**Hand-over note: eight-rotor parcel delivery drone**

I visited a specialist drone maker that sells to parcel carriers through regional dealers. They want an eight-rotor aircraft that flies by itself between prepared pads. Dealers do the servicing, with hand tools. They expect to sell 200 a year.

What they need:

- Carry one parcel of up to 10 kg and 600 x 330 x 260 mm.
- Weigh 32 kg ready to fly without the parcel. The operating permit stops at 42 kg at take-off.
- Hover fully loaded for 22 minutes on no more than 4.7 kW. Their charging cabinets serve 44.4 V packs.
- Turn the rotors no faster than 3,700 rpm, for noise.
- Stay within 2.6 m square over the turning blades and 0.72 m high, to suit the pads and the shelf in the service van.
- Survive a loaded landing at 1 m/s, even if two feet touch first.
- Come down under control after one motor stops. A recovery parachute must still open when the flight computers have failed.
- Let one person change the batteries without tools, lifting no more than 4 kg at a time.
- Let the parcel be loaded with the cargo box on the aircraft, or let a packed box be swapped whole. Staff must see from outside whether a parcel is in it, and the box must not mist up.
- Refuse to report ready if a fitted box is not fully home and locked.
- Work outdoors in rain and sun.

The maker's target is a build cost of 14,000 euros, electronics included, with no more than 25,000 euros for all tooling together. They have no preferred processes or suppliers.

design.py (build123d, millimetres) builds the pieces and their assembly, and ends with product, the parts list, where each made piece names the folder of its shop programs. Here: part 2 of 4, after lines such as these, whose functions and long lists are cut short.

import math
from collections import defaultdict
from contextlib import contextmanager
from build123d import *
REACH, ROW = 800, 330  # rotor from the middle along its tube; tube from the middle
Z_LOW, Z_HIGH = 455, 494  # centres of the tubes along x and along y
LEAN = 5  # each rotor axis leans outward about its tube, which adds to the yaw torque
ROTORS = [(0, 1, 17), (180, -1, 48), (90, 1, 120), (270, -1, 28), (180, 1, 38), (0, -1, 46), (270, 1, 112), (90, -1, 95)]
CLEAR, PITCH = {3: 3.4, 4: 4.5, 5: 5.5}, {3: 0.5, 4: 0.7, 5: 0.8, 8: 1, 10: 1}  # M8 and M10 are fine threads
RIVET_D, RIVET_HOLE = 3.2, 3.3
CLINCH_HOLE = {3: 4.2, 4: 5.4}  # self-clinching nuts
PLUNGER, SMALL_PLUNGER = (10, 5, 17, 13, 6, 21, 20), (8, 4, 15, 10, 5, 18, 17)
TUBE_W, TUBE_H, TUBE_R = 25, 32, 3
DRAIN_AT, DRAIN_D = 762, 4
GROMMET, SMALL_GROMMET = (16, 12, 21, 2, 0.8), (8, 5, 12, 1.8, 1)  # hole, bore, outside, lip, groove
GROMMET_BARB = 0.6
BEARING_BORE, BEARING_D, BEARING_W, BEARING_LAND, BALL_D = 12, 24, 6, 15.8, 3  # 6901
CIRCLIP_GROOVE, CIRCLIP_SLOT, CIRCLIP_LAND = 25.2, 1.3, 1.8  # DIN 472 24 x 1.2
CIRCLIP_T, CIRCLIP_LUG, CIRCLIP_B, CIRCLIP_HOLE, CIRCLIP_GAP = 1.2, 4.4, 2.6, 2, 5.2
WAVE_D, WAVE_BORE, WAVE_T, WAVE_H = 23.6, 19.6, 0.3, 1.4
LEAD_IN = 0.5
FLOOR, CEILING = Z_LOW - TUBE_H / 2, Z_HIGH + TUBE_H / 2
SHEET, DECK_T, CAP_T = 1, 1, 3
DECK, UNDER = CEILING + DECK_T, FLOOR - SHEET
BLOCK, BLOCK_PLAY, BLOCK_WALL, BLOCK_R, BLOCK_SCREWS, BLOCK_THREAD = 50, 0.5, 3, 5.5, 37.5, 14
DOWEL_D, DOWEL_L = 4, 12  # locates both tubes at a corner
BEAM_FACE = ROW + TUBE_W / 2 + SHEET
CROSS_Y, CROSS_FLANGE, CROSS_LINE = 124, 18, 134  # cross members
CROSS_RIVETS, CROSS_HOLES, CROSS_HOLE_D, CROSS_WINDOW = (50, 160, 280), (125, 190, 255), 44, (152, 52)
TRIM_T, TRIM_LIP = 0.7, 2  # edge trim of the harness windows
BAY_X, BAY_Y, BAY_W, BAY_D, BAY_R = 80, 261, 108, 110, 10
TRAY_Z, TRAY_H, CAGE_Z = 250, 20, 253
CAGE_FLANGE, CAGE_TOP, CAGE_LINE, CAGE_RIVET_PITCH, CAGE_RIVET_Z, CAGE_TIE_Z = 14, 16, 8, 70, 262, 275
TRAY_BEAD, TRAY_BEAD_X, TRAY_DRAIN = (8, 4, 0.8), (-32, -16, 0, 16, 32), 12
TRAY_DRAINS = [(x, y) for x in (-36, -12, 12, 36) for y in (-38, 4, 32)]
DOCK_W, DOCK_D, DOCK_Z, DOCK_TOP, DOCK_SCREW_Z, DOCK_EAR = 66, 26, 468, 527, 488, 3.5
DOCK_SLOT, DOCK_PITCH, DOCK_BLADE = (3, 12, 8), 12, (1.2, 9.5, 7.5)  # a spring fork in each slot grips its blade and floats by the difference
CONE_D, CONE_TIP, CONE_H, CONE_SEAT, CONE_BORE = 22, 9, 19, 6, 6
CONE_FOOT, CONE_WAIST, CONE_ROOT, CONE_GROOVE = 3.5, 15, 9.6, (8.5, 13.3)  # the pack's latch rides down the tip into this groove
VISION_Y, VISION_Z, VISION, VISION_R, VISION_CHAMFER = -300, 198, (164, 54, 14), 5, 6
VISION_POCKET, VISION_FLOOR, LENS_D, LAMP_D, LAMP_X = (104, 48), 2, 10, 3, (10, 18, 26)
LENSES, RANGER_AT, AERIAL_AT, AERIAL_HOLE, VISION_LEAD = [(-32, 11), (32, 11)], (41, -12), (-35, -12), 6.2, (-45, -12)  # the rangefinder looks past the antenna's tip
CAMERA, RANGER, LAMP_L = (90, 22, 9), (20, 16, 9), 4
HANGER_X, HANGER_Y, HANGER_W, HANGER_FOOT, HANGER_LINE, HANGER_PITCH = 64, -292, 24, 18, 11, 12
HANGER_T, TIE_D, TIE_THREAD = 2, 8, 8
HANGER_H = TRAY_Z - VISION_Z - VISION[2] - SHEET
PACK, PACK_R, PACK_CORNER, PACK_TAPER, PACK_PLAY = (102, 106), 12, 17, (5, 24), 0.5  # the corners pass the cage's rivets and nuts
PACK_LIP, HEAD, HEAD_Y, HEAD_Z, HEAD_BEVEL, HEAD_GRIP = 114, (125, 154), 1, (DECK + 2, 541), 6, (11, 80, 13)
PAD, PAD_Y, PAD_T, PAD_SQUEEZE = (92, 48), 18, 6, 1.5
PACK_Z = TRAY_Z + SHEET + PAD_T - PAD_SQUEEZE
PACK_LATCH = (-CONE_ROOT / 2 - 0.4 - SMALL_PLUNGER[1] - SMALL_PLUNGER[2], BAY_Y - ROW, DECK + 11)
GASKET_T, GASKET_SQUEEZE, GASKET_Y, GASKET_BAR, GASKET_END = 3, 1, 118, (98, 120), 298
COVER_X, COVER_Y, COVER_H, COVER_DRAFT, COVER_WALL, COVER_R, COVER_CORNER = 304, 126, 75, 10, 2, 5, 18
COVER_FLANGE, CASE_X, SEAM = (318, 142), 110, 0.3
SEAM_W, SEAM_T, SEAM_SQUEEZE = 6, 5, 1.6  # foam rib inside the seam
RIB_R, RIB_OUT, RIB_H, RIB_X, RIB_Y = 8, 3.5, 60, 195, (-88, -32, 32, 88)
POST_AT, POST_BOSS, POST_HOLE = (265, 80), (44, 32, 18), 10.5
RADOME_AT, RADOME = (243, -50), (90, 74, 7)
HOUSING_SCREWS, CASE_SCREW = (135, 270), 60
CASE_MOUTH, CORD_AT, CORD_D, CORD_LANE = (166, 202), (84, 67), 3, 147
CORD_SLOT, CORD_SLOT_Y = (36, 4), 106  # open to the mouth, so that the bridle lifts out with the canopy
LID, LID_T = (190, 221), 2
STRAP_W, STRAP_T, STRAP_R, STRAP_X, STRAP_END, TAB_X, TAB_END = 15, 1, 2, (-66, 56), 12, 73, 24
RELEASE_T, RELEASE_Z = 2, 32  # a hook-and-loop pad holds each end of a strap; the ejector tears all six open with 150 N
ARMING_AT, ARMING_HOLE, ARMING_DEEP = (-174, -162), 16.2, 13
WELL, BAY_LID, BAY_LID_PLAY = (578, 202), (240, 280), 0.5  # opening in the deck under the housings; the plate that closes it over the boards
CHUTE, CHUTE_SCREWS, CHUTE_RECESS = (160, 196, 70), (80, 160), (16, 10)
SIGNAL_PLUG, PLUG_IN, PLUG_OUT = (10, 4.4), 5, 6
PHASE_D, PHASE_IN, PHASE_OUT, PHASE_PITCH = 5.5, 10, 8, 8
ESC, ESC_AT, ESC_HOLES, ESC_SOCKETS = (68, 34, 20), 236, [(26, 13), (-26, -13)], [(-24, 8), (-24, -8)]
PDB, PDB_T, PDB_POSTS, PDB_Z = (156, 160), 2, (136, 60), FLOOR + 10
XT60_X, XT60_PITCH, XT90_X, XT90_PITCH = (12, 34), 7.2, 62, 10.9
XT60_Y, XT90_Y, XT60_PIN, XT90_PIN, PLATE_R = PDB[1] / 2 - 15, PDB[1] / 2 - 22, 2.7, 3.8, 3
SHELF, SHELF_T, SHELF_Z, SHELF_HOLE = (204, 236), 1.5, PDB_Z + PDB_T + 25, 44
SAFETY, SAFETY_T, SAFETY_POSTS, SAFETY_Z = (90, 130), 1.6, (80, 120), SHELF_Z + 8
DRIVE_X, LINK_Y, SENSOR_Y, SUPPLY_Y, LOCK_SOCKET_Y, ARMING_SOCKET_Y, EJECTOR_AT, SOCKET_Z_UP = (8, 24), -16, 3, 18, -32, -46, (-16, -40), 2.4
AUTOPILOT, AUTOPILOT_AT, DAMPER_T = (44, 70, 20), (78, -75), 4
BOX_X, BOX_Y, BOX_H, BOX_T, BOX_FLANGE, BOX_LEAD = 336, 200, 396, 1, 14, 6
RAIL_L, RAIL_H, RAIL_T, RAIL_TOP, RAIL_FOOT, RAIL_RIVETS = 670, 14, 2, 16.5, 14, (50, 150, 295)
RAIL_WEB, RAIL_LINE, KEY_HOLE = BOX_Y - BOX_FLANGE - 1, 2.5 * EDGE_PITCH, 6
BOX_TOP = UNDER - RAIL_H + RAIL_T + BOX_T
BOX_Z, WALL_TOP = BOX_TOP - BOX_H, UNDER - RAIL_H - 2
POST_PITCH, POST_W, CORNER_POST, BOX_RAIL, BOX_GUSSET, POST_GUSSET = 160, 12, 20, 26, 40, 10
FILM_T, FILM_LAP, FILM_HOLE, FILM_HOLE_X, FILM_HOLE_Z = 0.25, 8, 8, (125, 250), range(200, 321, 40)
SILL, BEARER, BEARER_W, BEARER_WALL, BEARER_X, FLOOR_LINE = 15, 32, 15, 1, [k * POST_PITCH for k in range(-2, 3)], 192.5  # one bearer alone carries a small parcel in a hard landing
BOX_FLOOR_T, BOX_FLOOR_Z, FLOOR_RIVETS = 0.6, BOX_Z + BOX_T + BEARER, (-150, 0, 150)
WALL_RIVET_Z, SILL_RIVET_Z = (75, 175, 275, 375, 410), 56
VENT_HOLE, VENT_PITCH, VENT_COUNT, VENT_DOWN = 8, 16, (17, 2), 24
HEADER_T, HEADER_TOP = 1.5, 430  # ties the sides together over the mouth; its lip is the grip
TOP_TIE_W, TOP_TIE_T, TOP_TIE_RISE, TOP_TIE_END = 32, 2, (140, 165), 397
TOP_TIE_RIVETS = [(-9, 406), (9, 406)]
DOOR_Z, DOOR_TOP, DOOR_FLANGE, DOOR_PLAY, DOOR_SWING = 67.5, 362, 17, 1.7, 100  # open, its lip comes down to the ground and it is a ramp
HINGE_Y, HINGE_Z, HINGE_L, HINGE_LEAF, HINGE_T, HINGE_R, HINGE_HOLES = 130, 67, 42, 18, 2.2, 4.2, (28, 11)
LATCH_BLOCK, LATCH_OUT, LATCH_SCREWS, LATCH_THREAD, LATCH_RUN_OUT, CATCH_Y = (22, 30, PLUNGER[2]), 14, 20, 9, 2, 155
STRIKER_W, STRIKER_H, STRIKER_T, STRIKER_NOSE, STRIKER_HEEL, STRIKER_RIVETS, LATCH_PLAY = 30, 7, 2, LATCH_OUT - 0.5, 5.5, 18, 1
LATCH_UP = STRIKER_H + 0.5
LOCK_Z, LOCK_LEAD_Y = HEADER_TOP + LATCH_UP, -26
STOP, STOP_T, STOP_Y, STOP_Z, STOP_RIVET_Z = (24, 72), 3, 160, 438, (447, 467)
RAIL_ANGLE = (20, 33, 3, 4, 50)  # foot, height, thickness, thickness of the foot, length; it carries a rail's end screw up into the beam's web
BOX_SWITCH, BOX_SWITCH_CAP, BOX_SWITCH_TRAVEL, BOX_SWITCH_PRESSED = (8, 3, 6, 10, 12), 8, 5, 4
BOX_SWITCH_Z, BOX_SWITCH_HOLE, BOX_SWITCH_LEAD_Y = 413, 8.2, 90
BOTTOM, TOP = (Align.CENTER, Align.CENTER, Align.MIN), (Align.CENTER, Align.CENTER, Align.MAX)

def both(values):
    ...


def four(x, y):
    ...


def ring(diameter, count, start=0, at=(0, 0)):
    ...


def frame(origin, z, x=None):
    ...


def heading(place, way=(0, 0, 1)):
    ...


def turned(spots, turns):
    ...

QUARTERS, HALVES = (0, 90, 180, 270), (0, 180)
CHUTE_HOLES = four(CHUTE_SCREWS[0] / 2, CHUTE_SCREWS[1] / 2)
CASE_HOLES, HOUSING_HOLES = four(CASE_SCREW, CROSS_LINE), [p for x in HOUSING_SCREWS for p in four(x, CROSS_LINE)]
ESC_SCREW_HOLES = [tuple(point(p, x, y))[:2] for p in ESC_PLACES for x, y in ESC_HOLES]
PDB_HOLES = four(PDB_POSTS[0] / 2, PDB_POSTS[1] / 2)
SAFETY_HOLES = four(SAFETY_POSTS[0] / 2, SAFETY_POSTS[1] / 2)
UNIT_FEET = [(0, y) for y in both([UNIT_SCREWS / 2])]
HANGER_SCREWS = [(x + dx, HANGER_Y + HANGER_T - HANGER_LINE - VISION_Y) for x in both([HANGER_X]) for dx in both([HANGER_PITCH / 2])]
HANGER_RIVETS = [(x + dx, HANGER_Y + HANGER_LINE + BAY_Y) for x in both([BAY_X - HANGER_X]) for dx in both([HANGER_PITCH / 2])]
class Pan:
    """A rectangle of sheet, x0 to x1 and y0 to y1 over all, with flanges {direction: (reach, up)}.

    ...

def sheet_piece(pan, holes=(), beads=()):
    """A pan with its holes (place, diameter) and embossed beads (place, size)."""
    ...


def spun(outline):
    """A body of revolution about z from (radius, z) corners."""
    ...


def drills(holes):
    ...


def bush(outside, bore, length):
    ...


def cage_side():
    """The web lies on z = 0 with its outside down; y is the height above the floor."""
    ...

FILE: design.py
def cage_tray():
    pan = Pan(SHEET, *both([BAY_W / 2 + SHEET]), *both([BAY_D / 2 + SHEET]), {a: (TRAY_H, 1) for a in QUARTERS})
    holes = [(pan.on(a, x, CAGE_RIVET_Z - TRAY_Z), RIVET_HOLE) for a in (90, 270) for x in both([BAY_W / 2 - CAGE_LINE])]
    holes += [(pan.face(x, y), RIVET_HOLE) for x, y in HANGER_RIVETS] + [(pan.face(x, y), TRAY_DRAIN) for x, y in TRAY_DRAINS]
    return pan, holes, [(pan.on(a, x, CAGE_RIVET_Z - TRAY_Z), TRAY_BEAD) for a in QUARTERS for x in TRAY_BEAD_X]


def make_cage_side():
    return sheet_piece(*cage_side())


def make_cage_tray():
    return sheet_piece(*cage_tray())


def tapped_rod(d, length, thread, deep):
    with BuildPart() as rod:
        Cylinder(d / 2, length, align=BOTTOM)
        with Locations(Rot(180, 0, 0), Pos(0, 0, length)):
            Hole(thread / 2, deep)
            Hole((thread - PITCH[thread]) / 2, deep + 2)
    return rod.part


TIE = (TIE_D, 2 * BAY_X - BAY_W, 3, TIE_THREAD)


def make_cage_tie():
    return tapped_rod(*TIE)


def cone_outline():
    """From the tip to the foot, before the groove is cut."""
    return [(CONE_TIP / 2, CONE_H), (CONE_WAIST / 2, CONE_GROOVE[1] + 0.5), (CONE_WAIST / 2, CONE_GROOVE[0]), (CONE_D / 2, CONE_FOOT), (CONE_D / 2, 0)]


def make_guide_cone():
    with BuildPart() as cone:
        add(spun([(0, CONE_H), *cone_outline(), (0, 0)]))
        add(Pos(0, 0, CONE_GROOVE[0]) * bush(CONE_D, CONE_ROOT, CONE_GROOVE[1] - CONE_GROOVE[0]), mode=Mode.SUBTRACT)
        with Locations((0, 0, CONE_H)):
            CounterBoreHole(CLEAR[3] / 2, CONE_BORE / 2, CONE_H - CONE_SEAT)
    return cone.part


HANGER_PAN = Pan(HANGER_T, *both([HANGER_W / 2]), *both([HANGER_H / 2]), {90: (HANGER_FOOT, 1), 270: (HANGER_FOOT, -1)})


def make_hanger():
    return sheet_piece(HANGER_PAN, [(HANGER_PAN.on(a, x, HANGER_LINE), d) for a, d in ((90, RIVET_HOLE), (270, CLEAR[3])) for x in both([HANGER_PITCH / 2])])


def lamp_holes():
    return [((x, -VISION[1] / 2, VISION[2] / 2), (0, 1, 0), LAMP_D, 4, 0) for x in LAMP_X]


def make_vision_housing():
    length, width, height = VISION
    with BuildPart() as housing:
        with BuildSketch():
            RectangleRounded(length, width, VISION_R)
        extrude(amount=height)
        with Locations(*[Pos(x, 0, 0) * Rot(0, 45, 0) for x in both([length / 2])]):
            Box(VISION_CHAMFER * math.sqrt(2), 2 * width, VISION_CHAMFER * math.sqrt(2), mode=Mode.SUBTRACT)
        with BuildSketch(Plane.XY.offset(VISION_FLOOR)):
            RectangleRounded(*VISION_POCKET, BLOCK_R)
        extrude(amount=height, mode=Mode.SUBTRACT)
        with Locations(*LENSES, RANGER_AT):
            Hole(LENS_D / 2)
        with Locations(AERIAL_AT):
            Hole(AERIAL_HOLE / 2)
        with Locations((0, 0, height)), Locations(*HANGER_SCREWS):
            Hole(1.5, 8)
            Hole(1.25, 10)
        add(drills(lamp_holes()), mode=Mode.SUBTRACT)
    return housing.part


def make_vision_lid():
    with BuildPart() as lid:
        with BuildSketch():
            RectangleRounded(*VISION[:2], VISION_R)
            with Locations(*HANGER_SCREWS):
                Circle(CLEAR[3] / 2, mode=Mode.SUBTRACT)
            with Locations(VISION_LEAD):
                Circle(SMALL_GROMMET[0] / 2, mode=Mode.SUBTRACT)
        extrude(amount=SHEET)
    return lid.part


# ======== Covers ========
SLOPE = math.tan(math.radians(COVER_DRAFT))


def rib(x, y, outward, inset):
    """A round rib that runs up a leaning wall from (x, y) at its foot."""
    foot = Pos(x, y, 0) * Rot(0, 0, outward) * Pos(RIB_OUT - RIB_R, 0, 0) * Rot(0, -COVER_DRAFT, 0)
    with BuildPart() as form:
        with Locations(foot * Pos(0, 0, RIB_H)):
            Cylinder(RIB_R - inset, RIB_H + 5, align=TOP)
            Sphere(RIB_R - inset)
        split(bisect_by=Plane.XY)
    return form.part


def housing_form(inset):
    """The outside of an avionics housing, or inset by its wall the tool that it is formed over."""
    top = COVER_H - inset
    with BuildPart() as form:
        for z in (0, top):
            x, y, c = COVER_X - inset - z * SLOPE, COVER_Y - inset - z * SLOPE, COVER_CORNER - 0.6 * inset
            with BuildSketch(Plane.XY.offset(z)) as plan:
                Polygon((60 + z * SLOPE, -y), (x - c, -y), (x, c - y), (x, y - c), (x - c, y), (60 + z * SLOPE, y), align=None)
                fillet(plan.vertices(), 10 - inset)
        loft(ruled=True)
        fillet(form.edges().group_by(Axis.Z)[-1], COVER_R - inset)
        for (x, y), (foot, crown, height) in ((POST_AT, POST_BOSS), (RADOME_AT, RADOME)):
            less = inset * math.tan(math.atan2(2 * height, foot - crown) / 2)
            with Locations((x, y, top)):
                Cone(foot / 2 - less, crown / 2 - less, height, align=BOTTOM)
            fillet(form.edges().filter_by(GeomType.CIRCLE).filter_by(lambda e: abs(e.center().Z - top - height) < 0.01), 4 - inset)
        add([rib(RIB_X, s * COVER_Y, s * 90, inset) for s in (1, -1)] + [rib(COVER_X, y, 0, inset) for y in RIB_Y])
    return form.part


def housing_holes():
    return [*[((x, y, COVER_WALL), (0, 0, -1), CLEAR[4], COVER_WALL, 0) for x in HOUSING_SCREWS for y in both([CROSS_LINE])],
            ((*POST_AT, COVER_H + POST_BOSS[2]), (0, 0, -1), POST_HOLE, 2 * COVER_WALL, 0)]


def make_avionics_housing():
    with BuildPart() as housing:
        add(housing_form(0))
        Box(COVER_FLANGE[0], 2 * COVER_FLANGE[1], COVER_WALL, align=(Align.MIN, Align.CENTER, Align.MIN))
        add(housing_form(COVER_WALL), mode=Mode.SUBTRACT)
        split(bisect_by=Plane((CASE_X + SEAM, 0, 0), z_dir=(1, 0, SLOPE)))  # butts on the parachute case
        add(drills(housing_holes()), mode=Mode.SUBTRACT)
    return housing.part


def case_form(inset):
    with BuildPart() as form:
        for z in (0, COVER_H - inset):
            with BuildSketch(Plane.XY.offset(z)):
                RectangleRounded(2 * (CASE_X - inset - z * SLOPE), 2 * (COVER_Y - inset - z * SLOPE), COVER_R + 1 - inset)
        loft(ruled=True)
        fillet(form.edges().group_by(Axis.Z)[-1], COVER_R - inset)
        add([rib(0, s * COVER_Y, s * 90, inset) for s in (1, -1)])
    return form.part


def case_holes():
    return [((x, y, COVER_WALL), (0, 0, -1), CLEAR[4], COVER_WALL, 0) for x, y in CASE_HOLES]


def make_parachute_case():
    with BuildPart() as case:
        add(case_form(0))
        Box(2 * CASE_X, 2 * COVER_FLANGE[1], COVER_WALL, align=BOTTOM)
        add(case_form(COVER_WALL), mode=Mode.SUBTRACT)
        with BuildSketch(Plane.XY.offset(COVER_H)):
            RectangleRounded(*CASE_MOUTH, BAY_R)
        extrude(amount=-2 * COVER_WALL, mode=Mode.SUBTRACT)
        with BuildSketch(Plane.XY.offset(CORD_AT[1] - CORD_SLOT[1] / 2)), Locations(*four(CORD_AT[0], CORD_SLOT_Y)):
            SlotOverall(*CORD_SLOT, rotation=90)
        extrude(amount=COVER_H, mode=Mode.SUBTRACT)
        add(drills(case_holes()), mode=Mode.SUBTRACT)
    return case.part


def make_parachute_lid():
    with BuildPart() as lid:
        with BuildSketch():
            RectangleRounded(*LID, COVER_R)
        extrude(amount=LID_T)
    return lid.part


def band(corners, radius, t, width):
    """A strip across x, bent along the (y, z) corners of its middle plane."""
    with BuildPart() as strip:
        with BuildLine(Plane.YZ) as path:
            FilletPolyline(*corners, radius=radius + t / 2)
        start = path.wire()
        with BuildSketch(Plane(start @ 0, x_dir=(1, 0, 0), z_dir=start % 0)):
            Rectangle(width, t)
        sweep(path=start)
    return strip.part


def strap_corners(end):
    wall = lambda z: COVER_Y - z * SLOPE + (RELEASE_T + STRAP_T / 2) / math.cos(math.radians(COVER_DRAFT))
    top = COVER_H + LID_T + STRAP_T / 2
    return [(-wall(end), end), (-wall(top), top), (wall(top), top), (wall(end), end)]


def make_lid_strap():
    return band(strap_corners(STRAP_END), STRAP_R, STRAP_T, STRAP_W)


def make_pull_tab():
    return band(strap_corners(TAB_END), STRAP_R, STRAP_T, STRAP_W)


def make_cover_gasket():
    bar, end = GASKET_BAR
    with BuildPart() as gasket:
        with BuildSketch():
            RectangleRounded(2 * COVER_FLANGE[0], 2 * COVER_FLANGE[1], PLATE_R)
            RectangleRounded(2 * bar, 2 * GASKET_Y, COVER_R, mode=Mode.SUBTRACT)
            with Locations(*[(x, 0) for x in both([(end + GASKET_END) / 2])]):
                RectangleRounded(GASKET_END - end, 2 * GASKET_Y, 2 * COVER_CORNER, mode=Mode.SUBTRACT)
            with Locations(*CASE_HOLES, *HOUSING_HOLES):
                Circle(CLEAR[5] / 2, mode=Mode.SUBTRACT)
            Rectangle(DRAIN_D, COVER_X, align=(Align.CENTER, Align.MIN), mode=Mode.SUBTRACT)  # drains the parachute case on to the deck
        extrude(amount=GASKET_T)
    return gasket.part


def make_seam_gasket():
    """Lies on the leaning end of the parachute case, y up the wall; the housing comes down over it."""
    lean, outside = math.radians(COVER_DRAFT), COVER_Y - COVER_WALL + SEAM_SQUEEZE
    top = (COVER_H - COVER_WALL + SEAM_SQUEEZE) / math.cos(lean) - SEAM_T * SLOPE
    with BuildPart() as gasket:
        with BuildSketch() as flat:
            for inset, low, mode in ((0, GASKET_SQUEEZE, Mode.ADD), (SEAM_W, 0, Mode.SUBTRACT)):
                half = [(outside - inset - y * math.sin(lean), y) for y in (low, top - inset)]
                Polygon(*half, *[(-x, y) for x, y in half[::-1]], align=None, mode=mode)
            fillet(flat.vertices().filter_by_position(Axis.Y, top / 2, top), COVER_R)
        extrude(amount=SEAM_T)
    return gasket.part


# ======== Pack pads and electronics ========
def make_battery_pad():
    return plate(PAD, PAD_T, {TRAY_DRAIN - 4: [(x, y - PAD_Y) for x, y in TRAY_DRAINS if abs(y - PAD_Y) < PAD[1] / 2]})


def plate(size, t, round_holes):
    with BuildPart() as part:
        with BuildSketch():
            RectangleRounded(*size, PLATE_R)
            for d, spots in round_holes.items():
                with Locations(*spots):
                    Circle(d / 2, mode=Mode.SUBTRACT)
        extrude(amount=t)
    return part.part


def make_parachute_plate():
    return plate(BAY_LID, DECK_T, {CLEAR[4]: CASE_HOLES + CHUTE_HOLES, SMALL_GROMMET[0]: [EJECTOR_AT]})


def make_avionics_tray():
    x, y = AUTOPILOT_AT
    return plate(SHELF, SHELF_T, {CLEAR[3]: PDB_HOLES, CLINCH_HOLE[3]: SAFETY_HOLES, SHELF_HOLE: turned([(x - 4, -y), (0, 30), (0, 90)], HALVES)})


def make_damping_pad():
    return plate(AUTOPILOT[:2], DAMPER_T, {20: [(0, y) for y in both([16])]})


def make_distribution_board():
    small = [p for x in XT60_X for dx in both([XT60_PITCH / 2]) for p in four(x + dx, XT60_Y)]
    large = [p for dx in both([XT90_PITCH / 2]) for p in four(XT90_X + dx, XT90_Y)]
    return plate(PDB, PDB_T, {3.2: PDB_HOLES, XT60_PIN: small, XT90_PIN: large})

def make_safety_board():
    return plate(SAFETY, SAFETY_T, {3.2: SAFETY_HOLES})


# ======== Cargo box ========
def rail_section():
    """y from the web's outer face, z from the belly."""
    return [(0, 0), (-RAIL_TOP, 0), (-RAIL_TOP, -RAIL_T), (-RAIL_T, -RAIL_T), (-RAIL_T, -RAIL_H), (RAIL_FOOT - RAIL_T, -RAIL_H), (RAIL_FOOT - RAIL_T, RAIL_T - RAIL_H), (0, RAIL_T - RAIL_H)]


def rail_holes():
    keys = [((x, y - RAIL_WEB, -RAIL_H), (0, 0, 1), KEY_HOLE, RAIL_T, 0) for x, y in ESC_SCREW_HOLES if 0 < y - RAIL_WEB < RAIL_FOOT]  # under the controllers' screws
    return keys + [((x, RAIL_LINE - RAIL_WEB, 0), (0, 0, -1), d, RAIL_T, 0) for xs, d in ((RAIL_RIVETS, RIVET_HOLE), ([ROW], CLEAR[4])) for x in both(xs)]


def rail_angle_holes():
    rivets = [((0, y, z - FLOOR - SHEET), (-1, 0, 0), RIVET_HOLE, RAIL_ANGLE[2], 0) for y in both([RAIL_LINE - STOP_Y]) for z in STOP_RIVET_Z]
    return rivets + [((-TUBE_W / 2, 0, 0), (0, 0, 1), 4, RAIL_ANGLE[3], 4)]


def make_rail_angle():
    """Its heel lies on the y axis; the foot runs along -x and the other leg up the beam's web."""
    foot, high, t, foot_t, length = RAIL_ANGLE
    with BuildPart() as angle:
        with BuildSketch(Plane.XZ):
            Polygon((-foot, 0), (-1, 0), (0, 1), (0, high), (-t, high), (-t, foot_t), (-foot, foot_t), align=None)  # clears the beam's bend
        extrude(amount=length / 2, both=True)
        add(drills(rail_angle_holes()), mode=Mode.SUBTRACT)
    return angle.part


def make_cargo_rail():
    with BuildPart() as rail:
        with BuildSketch(Plane.YZ):
            Polygon(*rail_section(), align=None)
        extrude(amount=RAIL_L / 2, both=True)
        add(drills(rail_holes()), mode=Mode.SUBTRACT)
    return rail.part


def frame_panel(pan, holes, half, posts, low, high):
    """A panel of the box, with a window from post to post and a gusset in each corner. It lies on z = 0 with its outside down; y is the height above the floor."""
    edges = [-half, *[x + side for x in posts for side in both([POST_W / 2])], half]
    with BuildPart() as panel:
        add(sheet_piece(pan, holes))
        with BuildSketch():
            for a, b in zip(edges[::2], edges[1::2]):
                left, right = (BOX_GUSSET if abs(x) == half else POST_GUSSET for x in (a, b))
                Polygon((a + left, low), (b - right, low), (b, low + right), (b, high - right), (b - right, high), (a + left, high), (a, high - left), (a, low + left), align=None)
        extrude(amount=pan.t, mode=Mode.SUBTRACT)
    return panel.part


def vent_rows(pan):
    spots = [((i - (VENT_COUNT[0] - 1) / 2) * VENT_PITCH, pan.edge[90] - VENT_DOWN + (j - 0.5) * VENT_PITCH) for i in range(VENT_COUNT[0]) for j in range(VENT_COUNT[1])]
    return [(pan.face(*p), VENT_HOLE) for p in spots]


def striker_holes(pan, out, places):
    return [(pan.on(90, y + dy, out), RIVET_HOLE) for y in places for dy in both([STRIKER_RIVETS / 2])]


HINGE_RIVETS = [y + dy for y in both([HINGE_Y]) for dy in both([HINGE_HOLES[0] / 2])]
WALL_RIVETS = [(y, z) for y in both([FLOOR_LINE]) for z in WALL_RIVET_Z]
HEADER_RIVETS = [(y, z) for y, z in WALL_RIVETS if z > DOOR_TOP]
CATCH_OUT, LOCK_OUT = HEADER_T + LATCH_OUT, BEAM_FACE + LATCH_OUT - BOX_X  # from the box's mouth to the plungers
SIDE_PAN = Pan(BOX_T, *both([BOX_X]), BOX_Z, BOX_TOP, {a: (BOX_FLANGE, 1) for a in (90, 270, 0, 180)},
               {0: (BOX_Z + 2 * BOX_T, WALL_TOP), 180: (-WALL_TOP, -BOX_Z - 2 * BOX_T)}, {90: BOX_LEAD})  # the top flange rides on the rail
WALL_PAN = Pan(BOX_T, *both([BOX_Y]), BOX_Z, WALL_TOP, {90: (BEAM_FACE - BOX_X, -1)})
DOOR_PAN = Pan(BOX_T, *both([BOX_Y + DOOR_PLAY + BOX_T]), DOOR_Z, DOOR_TOP, {90: (CATCH_OUT + STRIKER_HEEL, -1), 0: (DOOR_FLANGE, 1), 180: (DOOR_FLANGE, 1)})
HEADER_PAN = Pan(HEADER_T, *both([BOX_Y]), DOOR_TOP + 1, HEADER_TOP, {90: (LOCK_OUT + STRIKER_HEEL, -1)})
FLOOR_PAN = Pan(BOX_FLOOR_T, -BOX_X - BOX_T, BOX_X, *both([RAIL_WEB]), {0: (SILL, -1), 180: (SILL, -1)})
# Half width, foot and head of each panel's opening
SIDE_WINDOW = (BOX_X - CORNER_POST, BOX_Z + BOX_RAIL, TOP_TIE_END)
WALL_WINDOW = (BOX_Y - CORNER_POST, BOX_FLOOR_Z + 10, WALL_TOP - 2 * VENT_DOWN)
DOOR_WINDOW = (BOX_Y - CORNER_POST, DOOR_Z + BOX_RAIL + 2, DOOR_TOP - CORNER_POST)


def make_box_side():
    holes = [(SIDE_PAN.on(270, x, BOX_Y - FLOOR_LINE), RIVET_HOLE) for x in BEARER_X] + [(SIDE_PAN.face(*p), RIVET_HOLE) for p in TOP_TIE_RIVETS]
    holes += [(SIDE_PAN.on(a, s * z, BOX_Y - FLOOR_LINE), RIVET_HOLE) for a, s in ((0, 1), (180, -1)) for z in WALL_RIVET_Z]
    return frame_panel(SIDE_PAN, holes, SIDE_WINDOW[0], BEARER_X[1:-1], *SIDE_WINDOW[1:])


def make_box_wall():
    rivets = [(WALL_PAN.face(*p), RIVET_HOLE) for p in WALL_RIVETS + [(y, SILL_RIVET_Z) for y in FLOOR_RIVETS]]
    return frame_panel(WALL_PAN, rivets + vent_rows(WALL_PAN), WALL_WINDOW[0], [0], *WALL_WINDOW[1:])


def make_box_door():
    holes = [(DOOR_PAN.face(y, HINGE_Z + HINGE_HOLES[1]), RIVET_HOLE) for y in HINGE_RIVETS] + striker_holes(DOOR_PAN, CATCH_OUT, both([CATCH_Y]))
    return frame_panel(DOOR_PAN, holes, DOOR_WINDOW[0], [0], *DOOR_WINDOW[1:])


def make_box_header():
    screws = [(HEADER_PAN.face(y + dy, DOOR_TOP + LATCH_UP + LATCH_BLOCK[2] / 2), CLEAR[4]) for y in both([CATCH_Y]) for dy in both([LATCH_SCREWS / 2])]
    return sheet_piece(HEADER_PAN, [(HEADER_PAN.face(*p), RIVET_HOLE) for p in HEADER_RIVETS] + screws + vent_rows(HEADER_PAN) + striker_holes(HEADER_PAN, LOCK_OUT, [0]))


def make_box_floor():
    sill = lambda turn, y, z: (FLOOR_PAN.on(turn, y, BOX_FLOOR_Z + BOX_FLOOR_T - z), RIVET_HOLE)
    holes = [(FLOOR_PAN.face(x, y), RIVET_HOLE) for x in BEARER_X for y in FLOOR_RIVETS]
    return sheet_piece(FLOOR_PAN, holes + [sill(0, y, SILL_RIVET_Z) for y in FLOOR_RIVETS] + [sill(180, y, HINGE_Z - HINGE_HOLES[1]) for y in HINGE_RIVETS])


BEARER_L = 2 * (BOX_Y - 2.5)


def bearer_holes():
    return [((x, 0, s * BEARER / 2), (0, 0, -s), RIVET_HOLE, BEARER_WALL + 1, 0) for s, places in ((1, FLOOR_RIVETS), (-1, both([FLOOR_LINE]))) for x in places]


def make_floor_bearer():
    with BuildPart() as bearer:
        with BuildSketch(Plane.YZ):
            RectangleRounded(BEARER_W, BEARER, BEARER_WALL)
            Rectangle(BEARER_W - 2 * BEARER_WALL, BEARER - 2 * BEARER_WALL, mode=Mode.SUBTRACT)
        extrude(amount=BEARER_L / 2, both=True)
        add(drills(bearer_holes()), mode=Mode.SUBTRACT)
    return bearer.part


def top_tie_corners():
    """It passes under the rails, and rises between them to carry the striker that stops the box half way out."""
    leg, low, high = BOX_Y - BOX_T - TOP_TIE_T / 2, WALL_TOP - TOP_TIE_T / 2, HEADER_TOP - TOP_TIE_T / 2
    half = [(TOP_TIE_RISE[0], high), (TOP_TIE_RISE[1], low), (leg, low), (leg, TOP_TIE_END)]
    return [(-y, z) for y, z in half[::-1]] + half


def make_top_tie():
    with BuildPart() as tie:
        add(band(top_tie_corners(), TOP_TIE_T, TOP_TIE_T, TOP_TIE_W))
        with Locations(*[Pos(0, y, HEADER_TOP) for y in both([STRIKER_RIVETS / 2])], *[Pos(x, 0, z) * Rot(90, 0, 0) for x, z in TOP_TIE_RIVETS]):
            Hole(RIVET_HOLE / 2)
    return tie.part


def film(window, top_lap=FILM_LAP, round_holes=()):
    half, low, high = window
    with BuildPart() as sheet:
        with BuildSketch():
            with Locations((0, low - FILM_LAP)):
                RectangleRounded(2 * (half + FILM_LAP), high - low + FILM_LAP + top_lap, PLATE_R, align=(Align.CENTER, Align.MIN))
            for d, spots in dict(round_holes).items():
                with Locations(*spots):
                    Circle(d / 2, mode=Mode.SUBTRACT)
        extrude(amount=FILM_T)
    return sheet.part


def make_side_film():
    vents = [(x, z) for x in both(FILM_HOLE_X) for z in FILM_HOLE_Z]
    return film(SIDE_WINDOW, BOX_RAIL, {FILM_HOLE: vents + TOP_TIE_RIVETS})


def make_wall_film():
    return film(WALL_WINDOW)


def make_door_film():
    return film(DOOR_WINDOW)


def latch_block_holes():
    screws = [((0, y, LATCH_BLOCK[2] / 2), (1, 0, 0), 4, LATCH_THREAD, 4) for y in both([LATCH_SCREWS / 2])]
    return screws + [((LATCH_OUT, 0, LATCH_BLOCK[2]), (0, 0, -1), PLUNGER[0], LATCH_BLOCK[2] + 1, PLUNGER[0])]


def make_latch_block():
    """Its back lies on x = 0; the plunger stands along z."""
    with BuildPart() as block:
        Box(*LATCH_BLOCK, align=(Align.MIN, Align.CENTER, Align.MIN))
        add(drills(latch_block_holes()), mode=Mode.SUBTRACT)
        add(drills([(at, way, d - PITCH[d], depth + LATCH_RUN_OUT, 0) for at, way, d, depth, _ in latch_block_holes()]), mode=Mode.SUBTRACT)
    return block.part


def striker_section():
    """y from the plunger's pin toward the ramp."""
    tooth = PLUNGER[1] / 2 + LATCH_PLAY
    return [(-STRIKER_HEEL, 0), (STRIKER_NOSE, 0), (STRIKER_NOSE, STRIKER_T - 0.5), (tooth + 1, STRIKER_H), (tooth, STRIKER_H), (tooth, STRIKER_T), (-STRIKER_HEEL, STRIKER_T)]


def striker_rivets():
    return [((x, 0, 0), (0, 0, 1), RIVET_HOLE, STRIKER_T, 0) for x in both([STRIKER_RIVETS / 2])]


def make_striker():
    with BuildPart() as striker:
        with BuildSketch(Plane.YZ):
            Polygon(*striker_section(), align=None)
        extrude(amount=STRIKER_W / 2, both=True)
        add(drills(striker_rivets()), mode=Mode.SUBTRACT)
    return striker.part


def make_box_stop():
    return plate(STOP, STOP_T, {RIVET_HOLE: [(0, z - STOP_Z) for z in STOP_RIVET_Z], BOX_SWITCH_HOLE: [(0, BOX_SWITCH_Z - STOP_Z)]})


# ======== Bought parts ========
def make_screw(d, length, button=True):
    """ISO 7380 or ISO 4762."""
    head, high = {3: (5.7, 1.65), 4: (7.6, 2.2), 5: (9.5, 2.75)}[d] if button else ({3: 5.5, 4: 7, 5: 8.5}[d], d)
    key = {3: 2, 4: 2.5, 5: 3}[d] if button else {3: 2.5, 4: 3, 5: 4}[d]
    with BuildPart() as screw:
        with BuildSketch(Plane.XZ):
            with BuildLine():
                crown, rim = ((0.45 * d, high), (head / 2, 0.15 * high)) if button else ((head / 2 - 0.3, high), (head / 2, high - 0.3))
                Polyline(rim, (head / 2, 0), (d / 2, 0), (d / 2, -length), (0, -length), (0, high), crown)
                RadiusArc(crown, rim, head / 2)
            make_face()
        revolve(axis=Axis.Z)
        with BuildSketch(Plane.XY.offset(high)):
            RegularPolygon(key / 2, 6, major_radius=False)
        extrude(amount=-0.55 * high, mode=Mode.SUBTRACT)
    return screw.part


def make_nut(flats, height, bore):
    with BuildPart() as nut:
        with BuildSketch():
            RegularPolygon(flats / 2, 6, major_radius=False)
        extrude(amount=height)
        Hole(bore / 2)
    return nut.part


def make_rivet(grip):
    """A dome-headed blind rivet, as set."""
    r = RIVET_D / 2
    return spun([(0, 0.4), (1, 0.4), (1, 1.3), (2.2, 1.05), (3.35, 0.45), (3.35, 0), (r, 0), (r, -grip), (2.3, -grip), (2.3, -grip - 1.3), (1.7, -grip - 3.2), (0, -grip - 3.2)])


def make_clinch_nut(d):
    shank, body = CLINCH_HOLE[d] / 2, {3: 6.3, 4: 7.9}[d] / 2
    return spun([(d / 2, -0.9), (shank, -0.9), (shank, 0), (body, 0), (body, d / 2), (d / 2, d / 2)])


def make_grommet(hole, bore, outside, lip, panel):
    """It is pushed in from one side; the cone behind the panel springs out."""
    r, edge, tip = bore / 2, 0.3 * lip, -panel - lip
    return spun([(r, lip - edge), (r + edge, lip), (outside / 2 - edge, lip), (outside / 2, lip - edge), (outside / 2, 0), (hole / 2, 0), (hole / 2, -panel),
                 (hole / 2 + GROMMET_BARB, -panel), (hole / 2 - edge, tip), (r + edge, tip), (r, tip + edge)])


def make_standoff(length, stud=0):
    """M3, 5.5 across flats: tapped through, or with a stud below."""
    with BuildPart() as standoff:
        Cylinder(0.59 * 5.5, length, align=BOTTOM)
        chamfer(standoff.edges().filter_by(GeomType.CIRCLE), 0.44)
        with BuildSketch():
            RegularPolygon(5.5 / 2, 6, major_radius=False, rotation=30)
        extrude(amount=length, mode=Mode.INTERSECT)
        with Locations((0, 0, length)):
            Hole(1.5, stud or length)
        if stud:
            add(spun([(0, 0), (0, -stud), (1.2, -stud), (1.5, 0.3 - stud), (1.5, -0.75), (1.175, -0.75), (1.175, 0)]))
    return standoff.part


def make_window_trim():
    grown = lambda by: [CROSS_WINDOW[0] + 2 * by, CROSS_WINDOW[1] + 2 * by, BAY_R + by]
    with BuildPart() as trim:
        with BuildSketch(Plane.XY.offset(-TRIM_T)):
            RectangleRounded(*grown(TRIM_LIP))
            RectangleRounded(*grown(-TRIM_T), mode=Mode.SUBTRACT)
        extrude(amount=SHEET + 2 * TRIM_T)
        with BuildSketch():
            RectangleRounded(*grown(2 * TRIM_LIP))
            RectangleRounded(*grown(0), mode=Mode.SUBTRACT)
        extrude(amount=SHEET, mode=Mode.SUBTRACT)
    return trim.part


def make_dowel():
    with BuildPart() as dowel:
        Cylinder(DOWEL_D / 2, DOWEL_L, align=BOTTOM)
        chamfer(dowel.edges().filter_by(GeomType.CIRCLE), 0.4)
    return dowel.part


def make_bearing_ring(outer):
    """The outer ring with its seals and the track of its balls, or the inner ring with its raceway."""
    with BuildPart() as race:
        add(bush(BEARING_D, BEARING_LAND + 0.5, BEARING_W) if outer else bush(BEARING_LAND, BEARING_BORE, BEARING_W))
        with Locations((0, 0, BEARING_W / 2)):
            Torus((BEARING_D + BEARING_BORE) / 4, BALL_D / 2 + 0.03 * (not outer), mode=Mode.ADD if outer else Mode.SUBTRACT)
    return race.part


def make_circlip():
    outer = CIRCLIP_GROOVE / 2
    reach, across = outer - CIRCLIP_LUG + CIRCLIP_HOLE, CIRCLIP_GAP / 2 + CIRCLIP_HOLE
    turn = math.asin(across / reach)
    with BuildPart() as clip:
        with BuildSketch() as flat:
            Circle(outer + CIRCLIP_B)
            with Locations((0, -0.2 * CIRCLIP_B)):
                Circle(outer - 0.8 * CIRCLIP_B, mode=Mode.SUBTRACT)  # it thins toward its lugs
            with Locations(Rot(0, 0, math.degrees(turn)) * Pos(-CIRCLIP_GAP / 4, -outer)):
                Rectangle(2 * CIRCLIP_HOLE + CIRCLIP_GAP / 2, 2 * CIRCLIP_LUG)
            mirror(about=Plane.YZ)
            Circle(outer, mode=Mode.INTERSECT)
            Rectangle(CIRCLIP_GAP, 2 * outer, align=(Align.CENTER, Align.MAX), mode=Mode.SUBTRACT)
            fillet(flat.vertices(), 0.2 * CIRCLIP_B)
            with Locations(*[(x, -reach * math.cos(turn)) for x in both([across])]):
                Circle(CIRCLIP_HOLE / 2, mode=Mode.SUBTRACT)
        extrude(amount=CIRCLIP_T)
    return clip.part


def make_wave_washer():
    wave = (WAVE_H - WAVE_T) / 2
    rim = lambda d: Edge.make_spline([(x, y, wave + wave * math.cos(3 * math.atan2(y, x))) for x, y in ring(d, 36)], periodic=True)
    with BuildPart() as washer:
        extrude(Face.make_surface_from_curves(rim(WAVE_BORE), rim(WAVE_D)), amount=WAVE_T, dir=(0, 0, 1))
    return washer.part


def make_plunger_body(d, pin, length, flats, hexagon, *_):
    with BuildPart() as body:
        Cylinder(d / 2, length, align=TOP)
        chamfer(body.edges().group_by(Axis.Z)[0], 0.6)
        with BuildSketch():
            RegularPolygon(flats / 2, 6, major_radius=False)
        extrude(amount=hexagon)
        Hole(pin / 2 + 0.03)
    return body.part


def make_plunger_pin(d, pin, length, flats, hexagon, knob, height):
    """With its knob; it stands out by its own diameter."""
    low, r = hexagon + 0.3, knob / 2
    with BuildPart() as plunger:
        with Locations((0, 0, low + 1)):
            Cylinder(pin / 2, length + pin + low + 1, align=TOP)
        chamfer(plunger.edges().group_by(Axis.Z)[0], 0.08 * pin)
        with BuildSketch(Plane.XZ):
            with BuildLine():
                neck = Spline((0.62 * r, low), (0.94 * r, low + 0.55 * height), tangents=((-0.1, 1), (1, 0.9)))
                rim = ThreePointArc(neck @ 1, (r, low + 0.65 * height), (0.93 * r, low + 0.76 * height))
                crown = Spline(rim @ 1, (0, low + height), tangents=((-0.6, 0.5), (-1, 0)))
                Polyline(crown @ 1, (0, low), neck @ 0)
            make_face()
        revolve(axis=Axis.Z)
    return plunger.part


def make_box_switch():
    """Its shoulder lies on z = 0, and its lead leaves the side of the cap."""
    with BuildPart() as switch:
        add(make_plunger_body(*BOX_SWITCH))
        with Locations((0, 0, BOX_SWITCH[4])):
            Cylinder(BOX_SWITCH[0] / 2, BOX_SWITCH_CAP, align=BOTTOM)
    return switch.part


def make_box_switch_plunger():
    """It stands pressed in by the box's wall."""
    tip, tail = BOX_X + BOX_T - BEAM_FACE - STOP_T, BOX_SWITCH[4] - BOX_SWITCH_TRAVEL + BOX_SWITCH_PRESSED
    with BuildPart() as plunger:
        with Locations((0, 0, tip)):
            Cylinder(BOX_SWITCH[1] / 2, tail - tip, align=BOTTOM)
        fillet(plunger.edges().group_by(Axis.Z)[0], BOX_SWITCH[1] / 4)
    return plunger.part


def make_eye_bolt():
    with BuildPart() as eye:
        add(spun([(0, -14), (2.5, -14), (2.5, 0), (5.5, 0), (5.5, 2), (3, 5), (0, 5)]))
        with Locations(Pos(0, 0, 13) * Rot(90, 0, 0)):
            Torus(7.5, 2)
    return eye.part


def make_signal_plug():
    """Its socket's mouth lies on z = 0."""
    with BuildPart() as plug:
        with BuildSketch(Plane.XY.offset(-PLUG_IN)):
            Rectangle(*SIGNAL_PLUG)
            with Locations((0, SIGNAL_PLUG[1] / 2)):
                Rectangle(3, 2)  # key and latch
        extrude(amount=PLUG_IN + PLUG_OUT)
        chamfer(plug.edges().group_by(Axis.Z)[0], 0.4)
    return plug.part


def make_phase_plug():
    r = PHASE_D / 2
    return spun([(0, -PHASE_IN), (r - LEAD_IN, -PHASE_IN), (r, LEAD_IN - PHASE_IN), (r, PHASE_OUT), (0, PHASE_OUT)])


def make_unit(size, holes=(), d=3, fins=0, sockets=()):
    """A cased unit with tapped holes in its underside, cooling fins on top, and sockets for signal plugs."""
    with BuildPart() as unit:
        Box(*size, align=BOTTOM)
        fillet(unit.edges().filter_by(Axis.Z), min(size) / 5 if min(size) < 20 else 4)
        if fins:
            with Locations((0, 0, size[2])), GridLocations(1, (size[1] - 4) / fins, 1, fins):
                Box(2 * size[0], 2, 6, mode=Mode.SUBTRACT)
        if holes:
            with Locations(*holes):
                Cylinder(d / 2, 8, align=BOTTOM, mode=Mode.SUBTRACT)
        if sockets:
            with Locations(*sockets):
                Box(SIGNAL_PLUG[0] + 4, SIGNAL_PLUG[1] + 4, PLUG_IN, align=TOP)
            add([mouth * make_signal_plug() for mouth in sockets], mode=Mode.SUBTRACT)
    return unit.part


SOCKET_UP = SAFETY_Z + SAFETY_T + SOCKET_Z_UP - SHELF_Z - SHELF_T - DAMPER_T  # level with the safety board's
AUTOPILOT_SOCKETS = [frame((0, AUTOPILOT[1] / 2, SOCKET_UP), (0, 1, 0), (1, 0, 0)), frame((AUTOPILOT[0] / 2, 0, SOCKET_UP), (1, 0, 0), (0, 1, 0))]
PHASE_SOCKETS = [frame((ESC[0] / 2, k * PHASE_PITCH, ESC[2] / 2), (1, 0, 0)) for k in (-1, 0, 1)]


def make_belly_unit(size, fins, sockets, _):
    return make_unit(size, UNIT_FEET, fins=fins, sockets=above(sockets, size[2]))


def make_speed_controller():
    with BuildPart() as controller:
        add(make_unit(ESC, ESC_HOLES, fins=6, sockets=above(ESC_SOCKETS, ESC[2])))
        add([mouth * make_phase_plug() for mouth in PHASE_SOCKETS], mode=Mode.SUBTRACT)
    return controller.part


def make_parachute():
    with BuildPart() as parachute:
        add(make_unit(CHUTE, CHUTE_HOLES, 4))
        with Locations(EJECTOR_AT):
            Cylinder(CHUTE_RECESS[0] / 2, CHUTE_RECESS[1], align=BOTTOM, mode=Mode.SUBTRACT)  # the igniter's socket
    return parachute.part


def dock_contacts(z):
    return [(k * DOCK_PITCH, 0, z) for k in both([0.5, 1.5])]


def make_flight_battery():
    (taper, tapered), (under, top), (x, y, z) = PACK_TAPER, HEAD_Z, PACK_LATCH
    dock, roof, pocket = BAY_D / 2 - SHEET - (DOCK_D + 1) / 2, DOCK_TOP + PACK_PLAY, CONE_D / 2 + 1
    with BuildPart() as pack:
        with BuildSketch(Plane.XY.offset(under)), Locations((0, HEAD_Y)):
            RectangleRounded(*HEAD, PACK_R)
        extrude(amount=top - under)
        chamfer(pack.edges().group_by(Axis.Z)[-1], HEAD_BEVEL)
        with BuildSketch(Plane.XY.offset(DECK)):
            RectangleRounded(PACK_LIP, PACK_LIP, PACK_R)  # the lip that seals the bay
        extrude(amount=under - DECK)
        for level, less in ((PACK_Z, 2 * taper), (PACK_Z + tapered, 0), (DECK, 0)):
            with BuildSketch(Plane.XY.offset(level)):
                RectangleRounded(PACK[0] - less, PACK[1] - less, PACK_CORNER)
        loft(ruled=True)
        with Locations((0, dock, roof)):
            Box(DOCK_W + 2, DOCK_D + 2, roof, align=TOP, mode=Mode.SUBTRACT)  # it slides down over the bay's connector
            with Locations(*dock_contacts(0)):
                Box(*DOCK_BLADE, align=TOP)
        with BuildSketch(Plane.XY.offset(DECK)), Locations((0, y - pocket)):
            SlotCenterToCenter(2 * pocket, 2 * pocket, rotation=90)  # room for the guide cone
        extrude(amount=CONE_H + 1, mode=Mode.SUBTRACT)
        with Locations((x, y + pocket, under)):
            Box(HEAD[0], HEAD[1], top, align=(Align.MAX, Align.MAX, Align.MIN), mode=Mode.SUBTRACT)  # room for the latch's knob
        add(drills([(PACK_LATCH, (1, 0, 0), SMALL_PLUNGER[0], -x, 0)]), mode=Mode.SUBTRACT)
        with Locations(*[(side, HEAD_Y, under + 2) for side in both([(HEAD[0] - HEAD_GRIP[0]) / 2])]):
            Box(*HEAD_GRIP, align=BOTTOM, mode=Mode.SUBTRACT)  # finger grips
        with Locations((0, 0, top)):
            Cylinder(8, 1, align=BOTTOM)  # its on button
    return pack.part


def make_bay_connector():
    """y points into the bay from its back wall; the ears lie behind that wall."""
    ears = BAY_W / 2 - CAGE_LINE
    with BuildPart() as dock:
        with Locations((0, 0.5, DOCK_Z)):
            Box(DOCK_W, DOCK_D, DOCK_TOP - DOCK_Z, align=(Align.CENTER, Align.MIN, Align.MIN))
        fillet(dock.edges().filter_by(Axis.Z) + dock.edges().group_by(Axis.Z)[-1], 3)
        with Locations((0, -SHEET - DOCK_EAR, DOCK_Z)):
            for width, depth in ((2 * ears + 10, DOCK_EAR), (DOCK_W, DOCK_D / 2)):
                Box(width, depth, CEILING - 2 - DOCK_Z, align=(Align.CENTER, Align.MIN, Align.MIN))
        with Locations(*[Pos(x, 0, DOCK_SCREW_Z) * Rot(90, 0, 0) for x in both([ears])]):
            Hole(CLEAR[3] / 2)
        with Locations((0, (DOCK_D + 1) / 2)), Locations(*dock_contacts(DOCK_TOP)):
            Box(*DOCK_SLOT, align=TOP, mode=Mode.SUBTRACT)  # two for power, two for data
    return dock.part


def make_gnss_antenna():
    with BuildPart() as antenna:
        Cylinder(11.5, 38, align=BOTTOM)
        fillet(antenna.edges().sort_by(Axis.Z)[-1], 1.5)
        Cylinder(5, 9, align=TOP)
    return antenna.part


def make_stub_antenna():
    knuckle = Pos(0, 0, -8)
    with BuildPart() as antenna:
        Cylinder(3, 7, align=BOTTOM)
        Cylinder(5.5, 8, align=TOP)
        with Locations(knuckle):
            Sphere(6.5)
        with Locations(knuckle * Rot(0, 131, 0)):
            Cylinder(6, 26, align=BOTTOM)
            Cylinder(4.8, 76, align=BOTTOM)
    return antenna.part


def make_optics(size, lenses):
    with BuildPart() as unit:
        Box(*size, align=BOTTOM)
        with Locations(*lenses):
            Cylinder(LENS_D / 2 - 0.1, VISION_FLOOR + 1, align=TOP)
    return unit.part


def make_status_lamp():
    r, wall = LAMP_D / 2 - 0.05, (VISION[1] - VISION_POCKET[1]) / 2
    return spun([(0, 0), (r - 0.6, 0), (r, 0.6), (r, wall), (r + 0.45, wall), (r + 0.45, LAMP_L), (0, LAMP_L)])


def make_arming_switch():
    return spun([(0, -ARMING_DEEP), (8, -ARMING_DEEP), (8, 0), (12.5, 0), (12.5, 14), (11.5, 15), (4, 15), (4, 20), (0, 20)])


def make_cord_clip():
    with BuildPart() as clip:
        Box(19, 14, 2, align=BOTTOM)
        with Locations(Pos(4.5, 0, 0)):
            Box(10, 14, 7, align=BOTTOM)
        fillet(clip.edges().filter_by(Axis.Y).group_by(Axis.Z)[-1], 3)
        with Locations(Pos(4.5, 0, 3.5) * Rot(90, 0, 0)):
            Hole(2.2)
    return clip.part


def make_hinge_leaf(way):
    """The sill's leaf (-1) with its pin, or the door's (1) with the lug that stops it; x along the pin, z outward."""
    third, back = HINGE_L / 3, -HINGE_R
    with BuildPart() as leaf:
        with Locations((0, way * (HINGE_LEAF + 0.3) / 2, back)):
            Box(HINGE_L, HINGE_LEAF - 0.3, HINGE_T, align=BOTTOM)
        for k in (-1, 0, 1):
            with Locations(Pos(k * third, 0, 0) * Rot(0, 90, 0)):
                if (k == 0) == (way > 0):
                    Cylinder(HINGE_R - 0.1, third - 0.2)
                else:
                    Cylinder(HINGE_R + 0.4, third + 0.2, mode=Mode.SUBTRACT)
        if way > 0:
            with Locations(Rot(90 - DOOR_SWING, 0, 0)):
                Box(third - 0.2, 2 * (HINGE_R - HINGE_T), 8, align=BOTTOM)
        with Locations(Rot(0, 90, 0)):
            Cylinder(1.5 + 0.03 * (way > 0), HINGE_L - 0.2, mode=Mode.SUBTRACT if way > 0 else Mode.ADD)
        with Locations(*[(x, way * HINGE_HOLES[1]) for x in both([HINGE_HOLES[0] / 2])]):
            Hole(RIVET_HOLE / 2)
    return leaf.part


# ======== Where each copy goes, in the order in which it is put there ========
UP, DOWN, FLIP = Vector(0, 0, 1), Vector(0, 0, -1), Rot(180, 0, 0)
PLACES, BODIES, JOINS, ORDER, GROUPS = defaultdict(list), defaultdict(list, frame=[]), [], [], []


def rounded(v):
    return [round(c, 4) for c in v]


def step(copies, way, travel):
    steps = GROUPS[-1] if GROUPS else ORDER
    steps.append({"put": copies, "from": rounded(way), "travel": travel} if steps else {"put": copies})


def place(name, where, body=None):
    PLACES[name].append(where)
    copy = f"{name}-{len(PLACES[name])}"
    if body:
        BODIES[body].append(copy)
    return copy


def put(name, places, way=None, travel=30, body=None):
    """Puts copies in place, each from the direction way, or else along its own z as a screw comes."""
    copies, ways = [], defaultdict(list)
    for where in places:
        copies.append(place(name, where, body))
        ways[tuple(rounded(way or heading(where)))].append(copies[-1])
    for direction, some in ways.items():
        step(some, direction, travel)
    return copies


@contextmanager
def bench(name, way, travel):
    """What is put together aside, and then comes in as one."""
    GROUPS.append([])
    yield
    ORDER.append({"group": name, "steps": GROUPS.pop()})
    step(["@" + name], way, travel)


def join(these, those, how):
    JOINS.extend([a, b, how] for a, b in zip(these, those * len(these) if len(those) == 1 else those))


def above(spots, z):
    return [Pos(x, y, z) for x, y in spots]


def below(spots, z):
    return [Pos(x, y, z) * FLIP for x, y in spots]


# The four sides of the body: x along the tube, y inward, z away from the skin that the tube carries
TUBES = {a: Rot(0, 0, a) * Pos(0, -ROW, Z_HIGH if a % 180 else Z_LOW) for a in QUARTERS}
SIDES = {a: TUBES[a] * Rot(0, 180 * bool(a % 180), 0) for a in QUARTERS}
BEAMS = {a: SIDES[a] * frame((0, ROW - BEAM_FACE, 0), (0, 1, 0), (-1, 0, 0)) for a in QUARTERS}
# The tip of each arm, x outward and z toward the motor, and the motor on it
TIPS = [TUBES[a] * Pos(s * REACH, 0, 0) * Rot(0, 180 * (s < 0), 0) for a, s, _ in ROTORS]
MOTORS = [tip * Rot(s * LEAN, 0, 0) for tip, (_, s, _) in zip(TIPS, ROTORS)]
CAGES = [Rot(0, 0, 180 * (y > 0)) * Pos(-x if y > 0 else x, -BAY_Y, 0) for x, y in four(BAY_X, BAY_Y)]
# The back of each latch block, x outward, and from there its plunger and its striker
CATCHES = [Pos(-BOX_X - HEADER_T, y, DOOR_TOP + LATCH_UP) * Rot(0, 0, 180) for y in both([CATCH_Y])]
LOCK = Pos(-BEAM_FACE, 0, LOCK_Z) * Rot(0, 0, 180)
BOX_SWITCH_SEAT = frame((BEAM_FACE + STOP_T, STOP_Y, BOX_SWITCH_Z), (1, 0, 0), (0, 1, 0))
PLUNGER_SEAT, STRIKER_SEAT = Pos(LATCH_OUT, 0, LATCH_BLOCK[2]), Pos(LATCH_OUT, 0, -LATCH_UP) * Rot(0, 0, 90)
PACK_LATCHES = [cage * frame(PACK_LATCH, (-1, 0, 0), (0, 1, 0)) for cage in CAGES]
DOOR_PIN = (-BOX_X - BOX_T - HINGE_R, 0, HINGE_Z)
SHELF_TOP, EYE_AT = SHELF_Z + SHELF_T, ROW + BLOCK_SCREWS / 2


def put_plugs(name, mouths, unit):
    join(put(name, mouths, travel=12), [unit], "press")

def put_grommets(name, holes, sheet):
    join(put(name, holes), sheet, "snap")


def put_plunger(body_name, pin_name, seat, on, moves):
    step([place(body_name, seat, on), place(pin_name, seat, moves)], heading(seat), 25)


def put_block_screws(back, wall, body=None):
    put("Frame screw, thread lock", [back * frame((-wall, y, LATCH_BLOCK[2] / 2), (-1, 0, 0)) for y in both([LATCH_SCREWS / 2])], body=body)


def put_striker(seat, rivet, wall, body):
    put("Striker", [seat], body=body)
    put(rivet, [seat * Pos(x, 0, -wall) * FLIP for x in both([STRIKER_RIVETS / 2])], body=body)
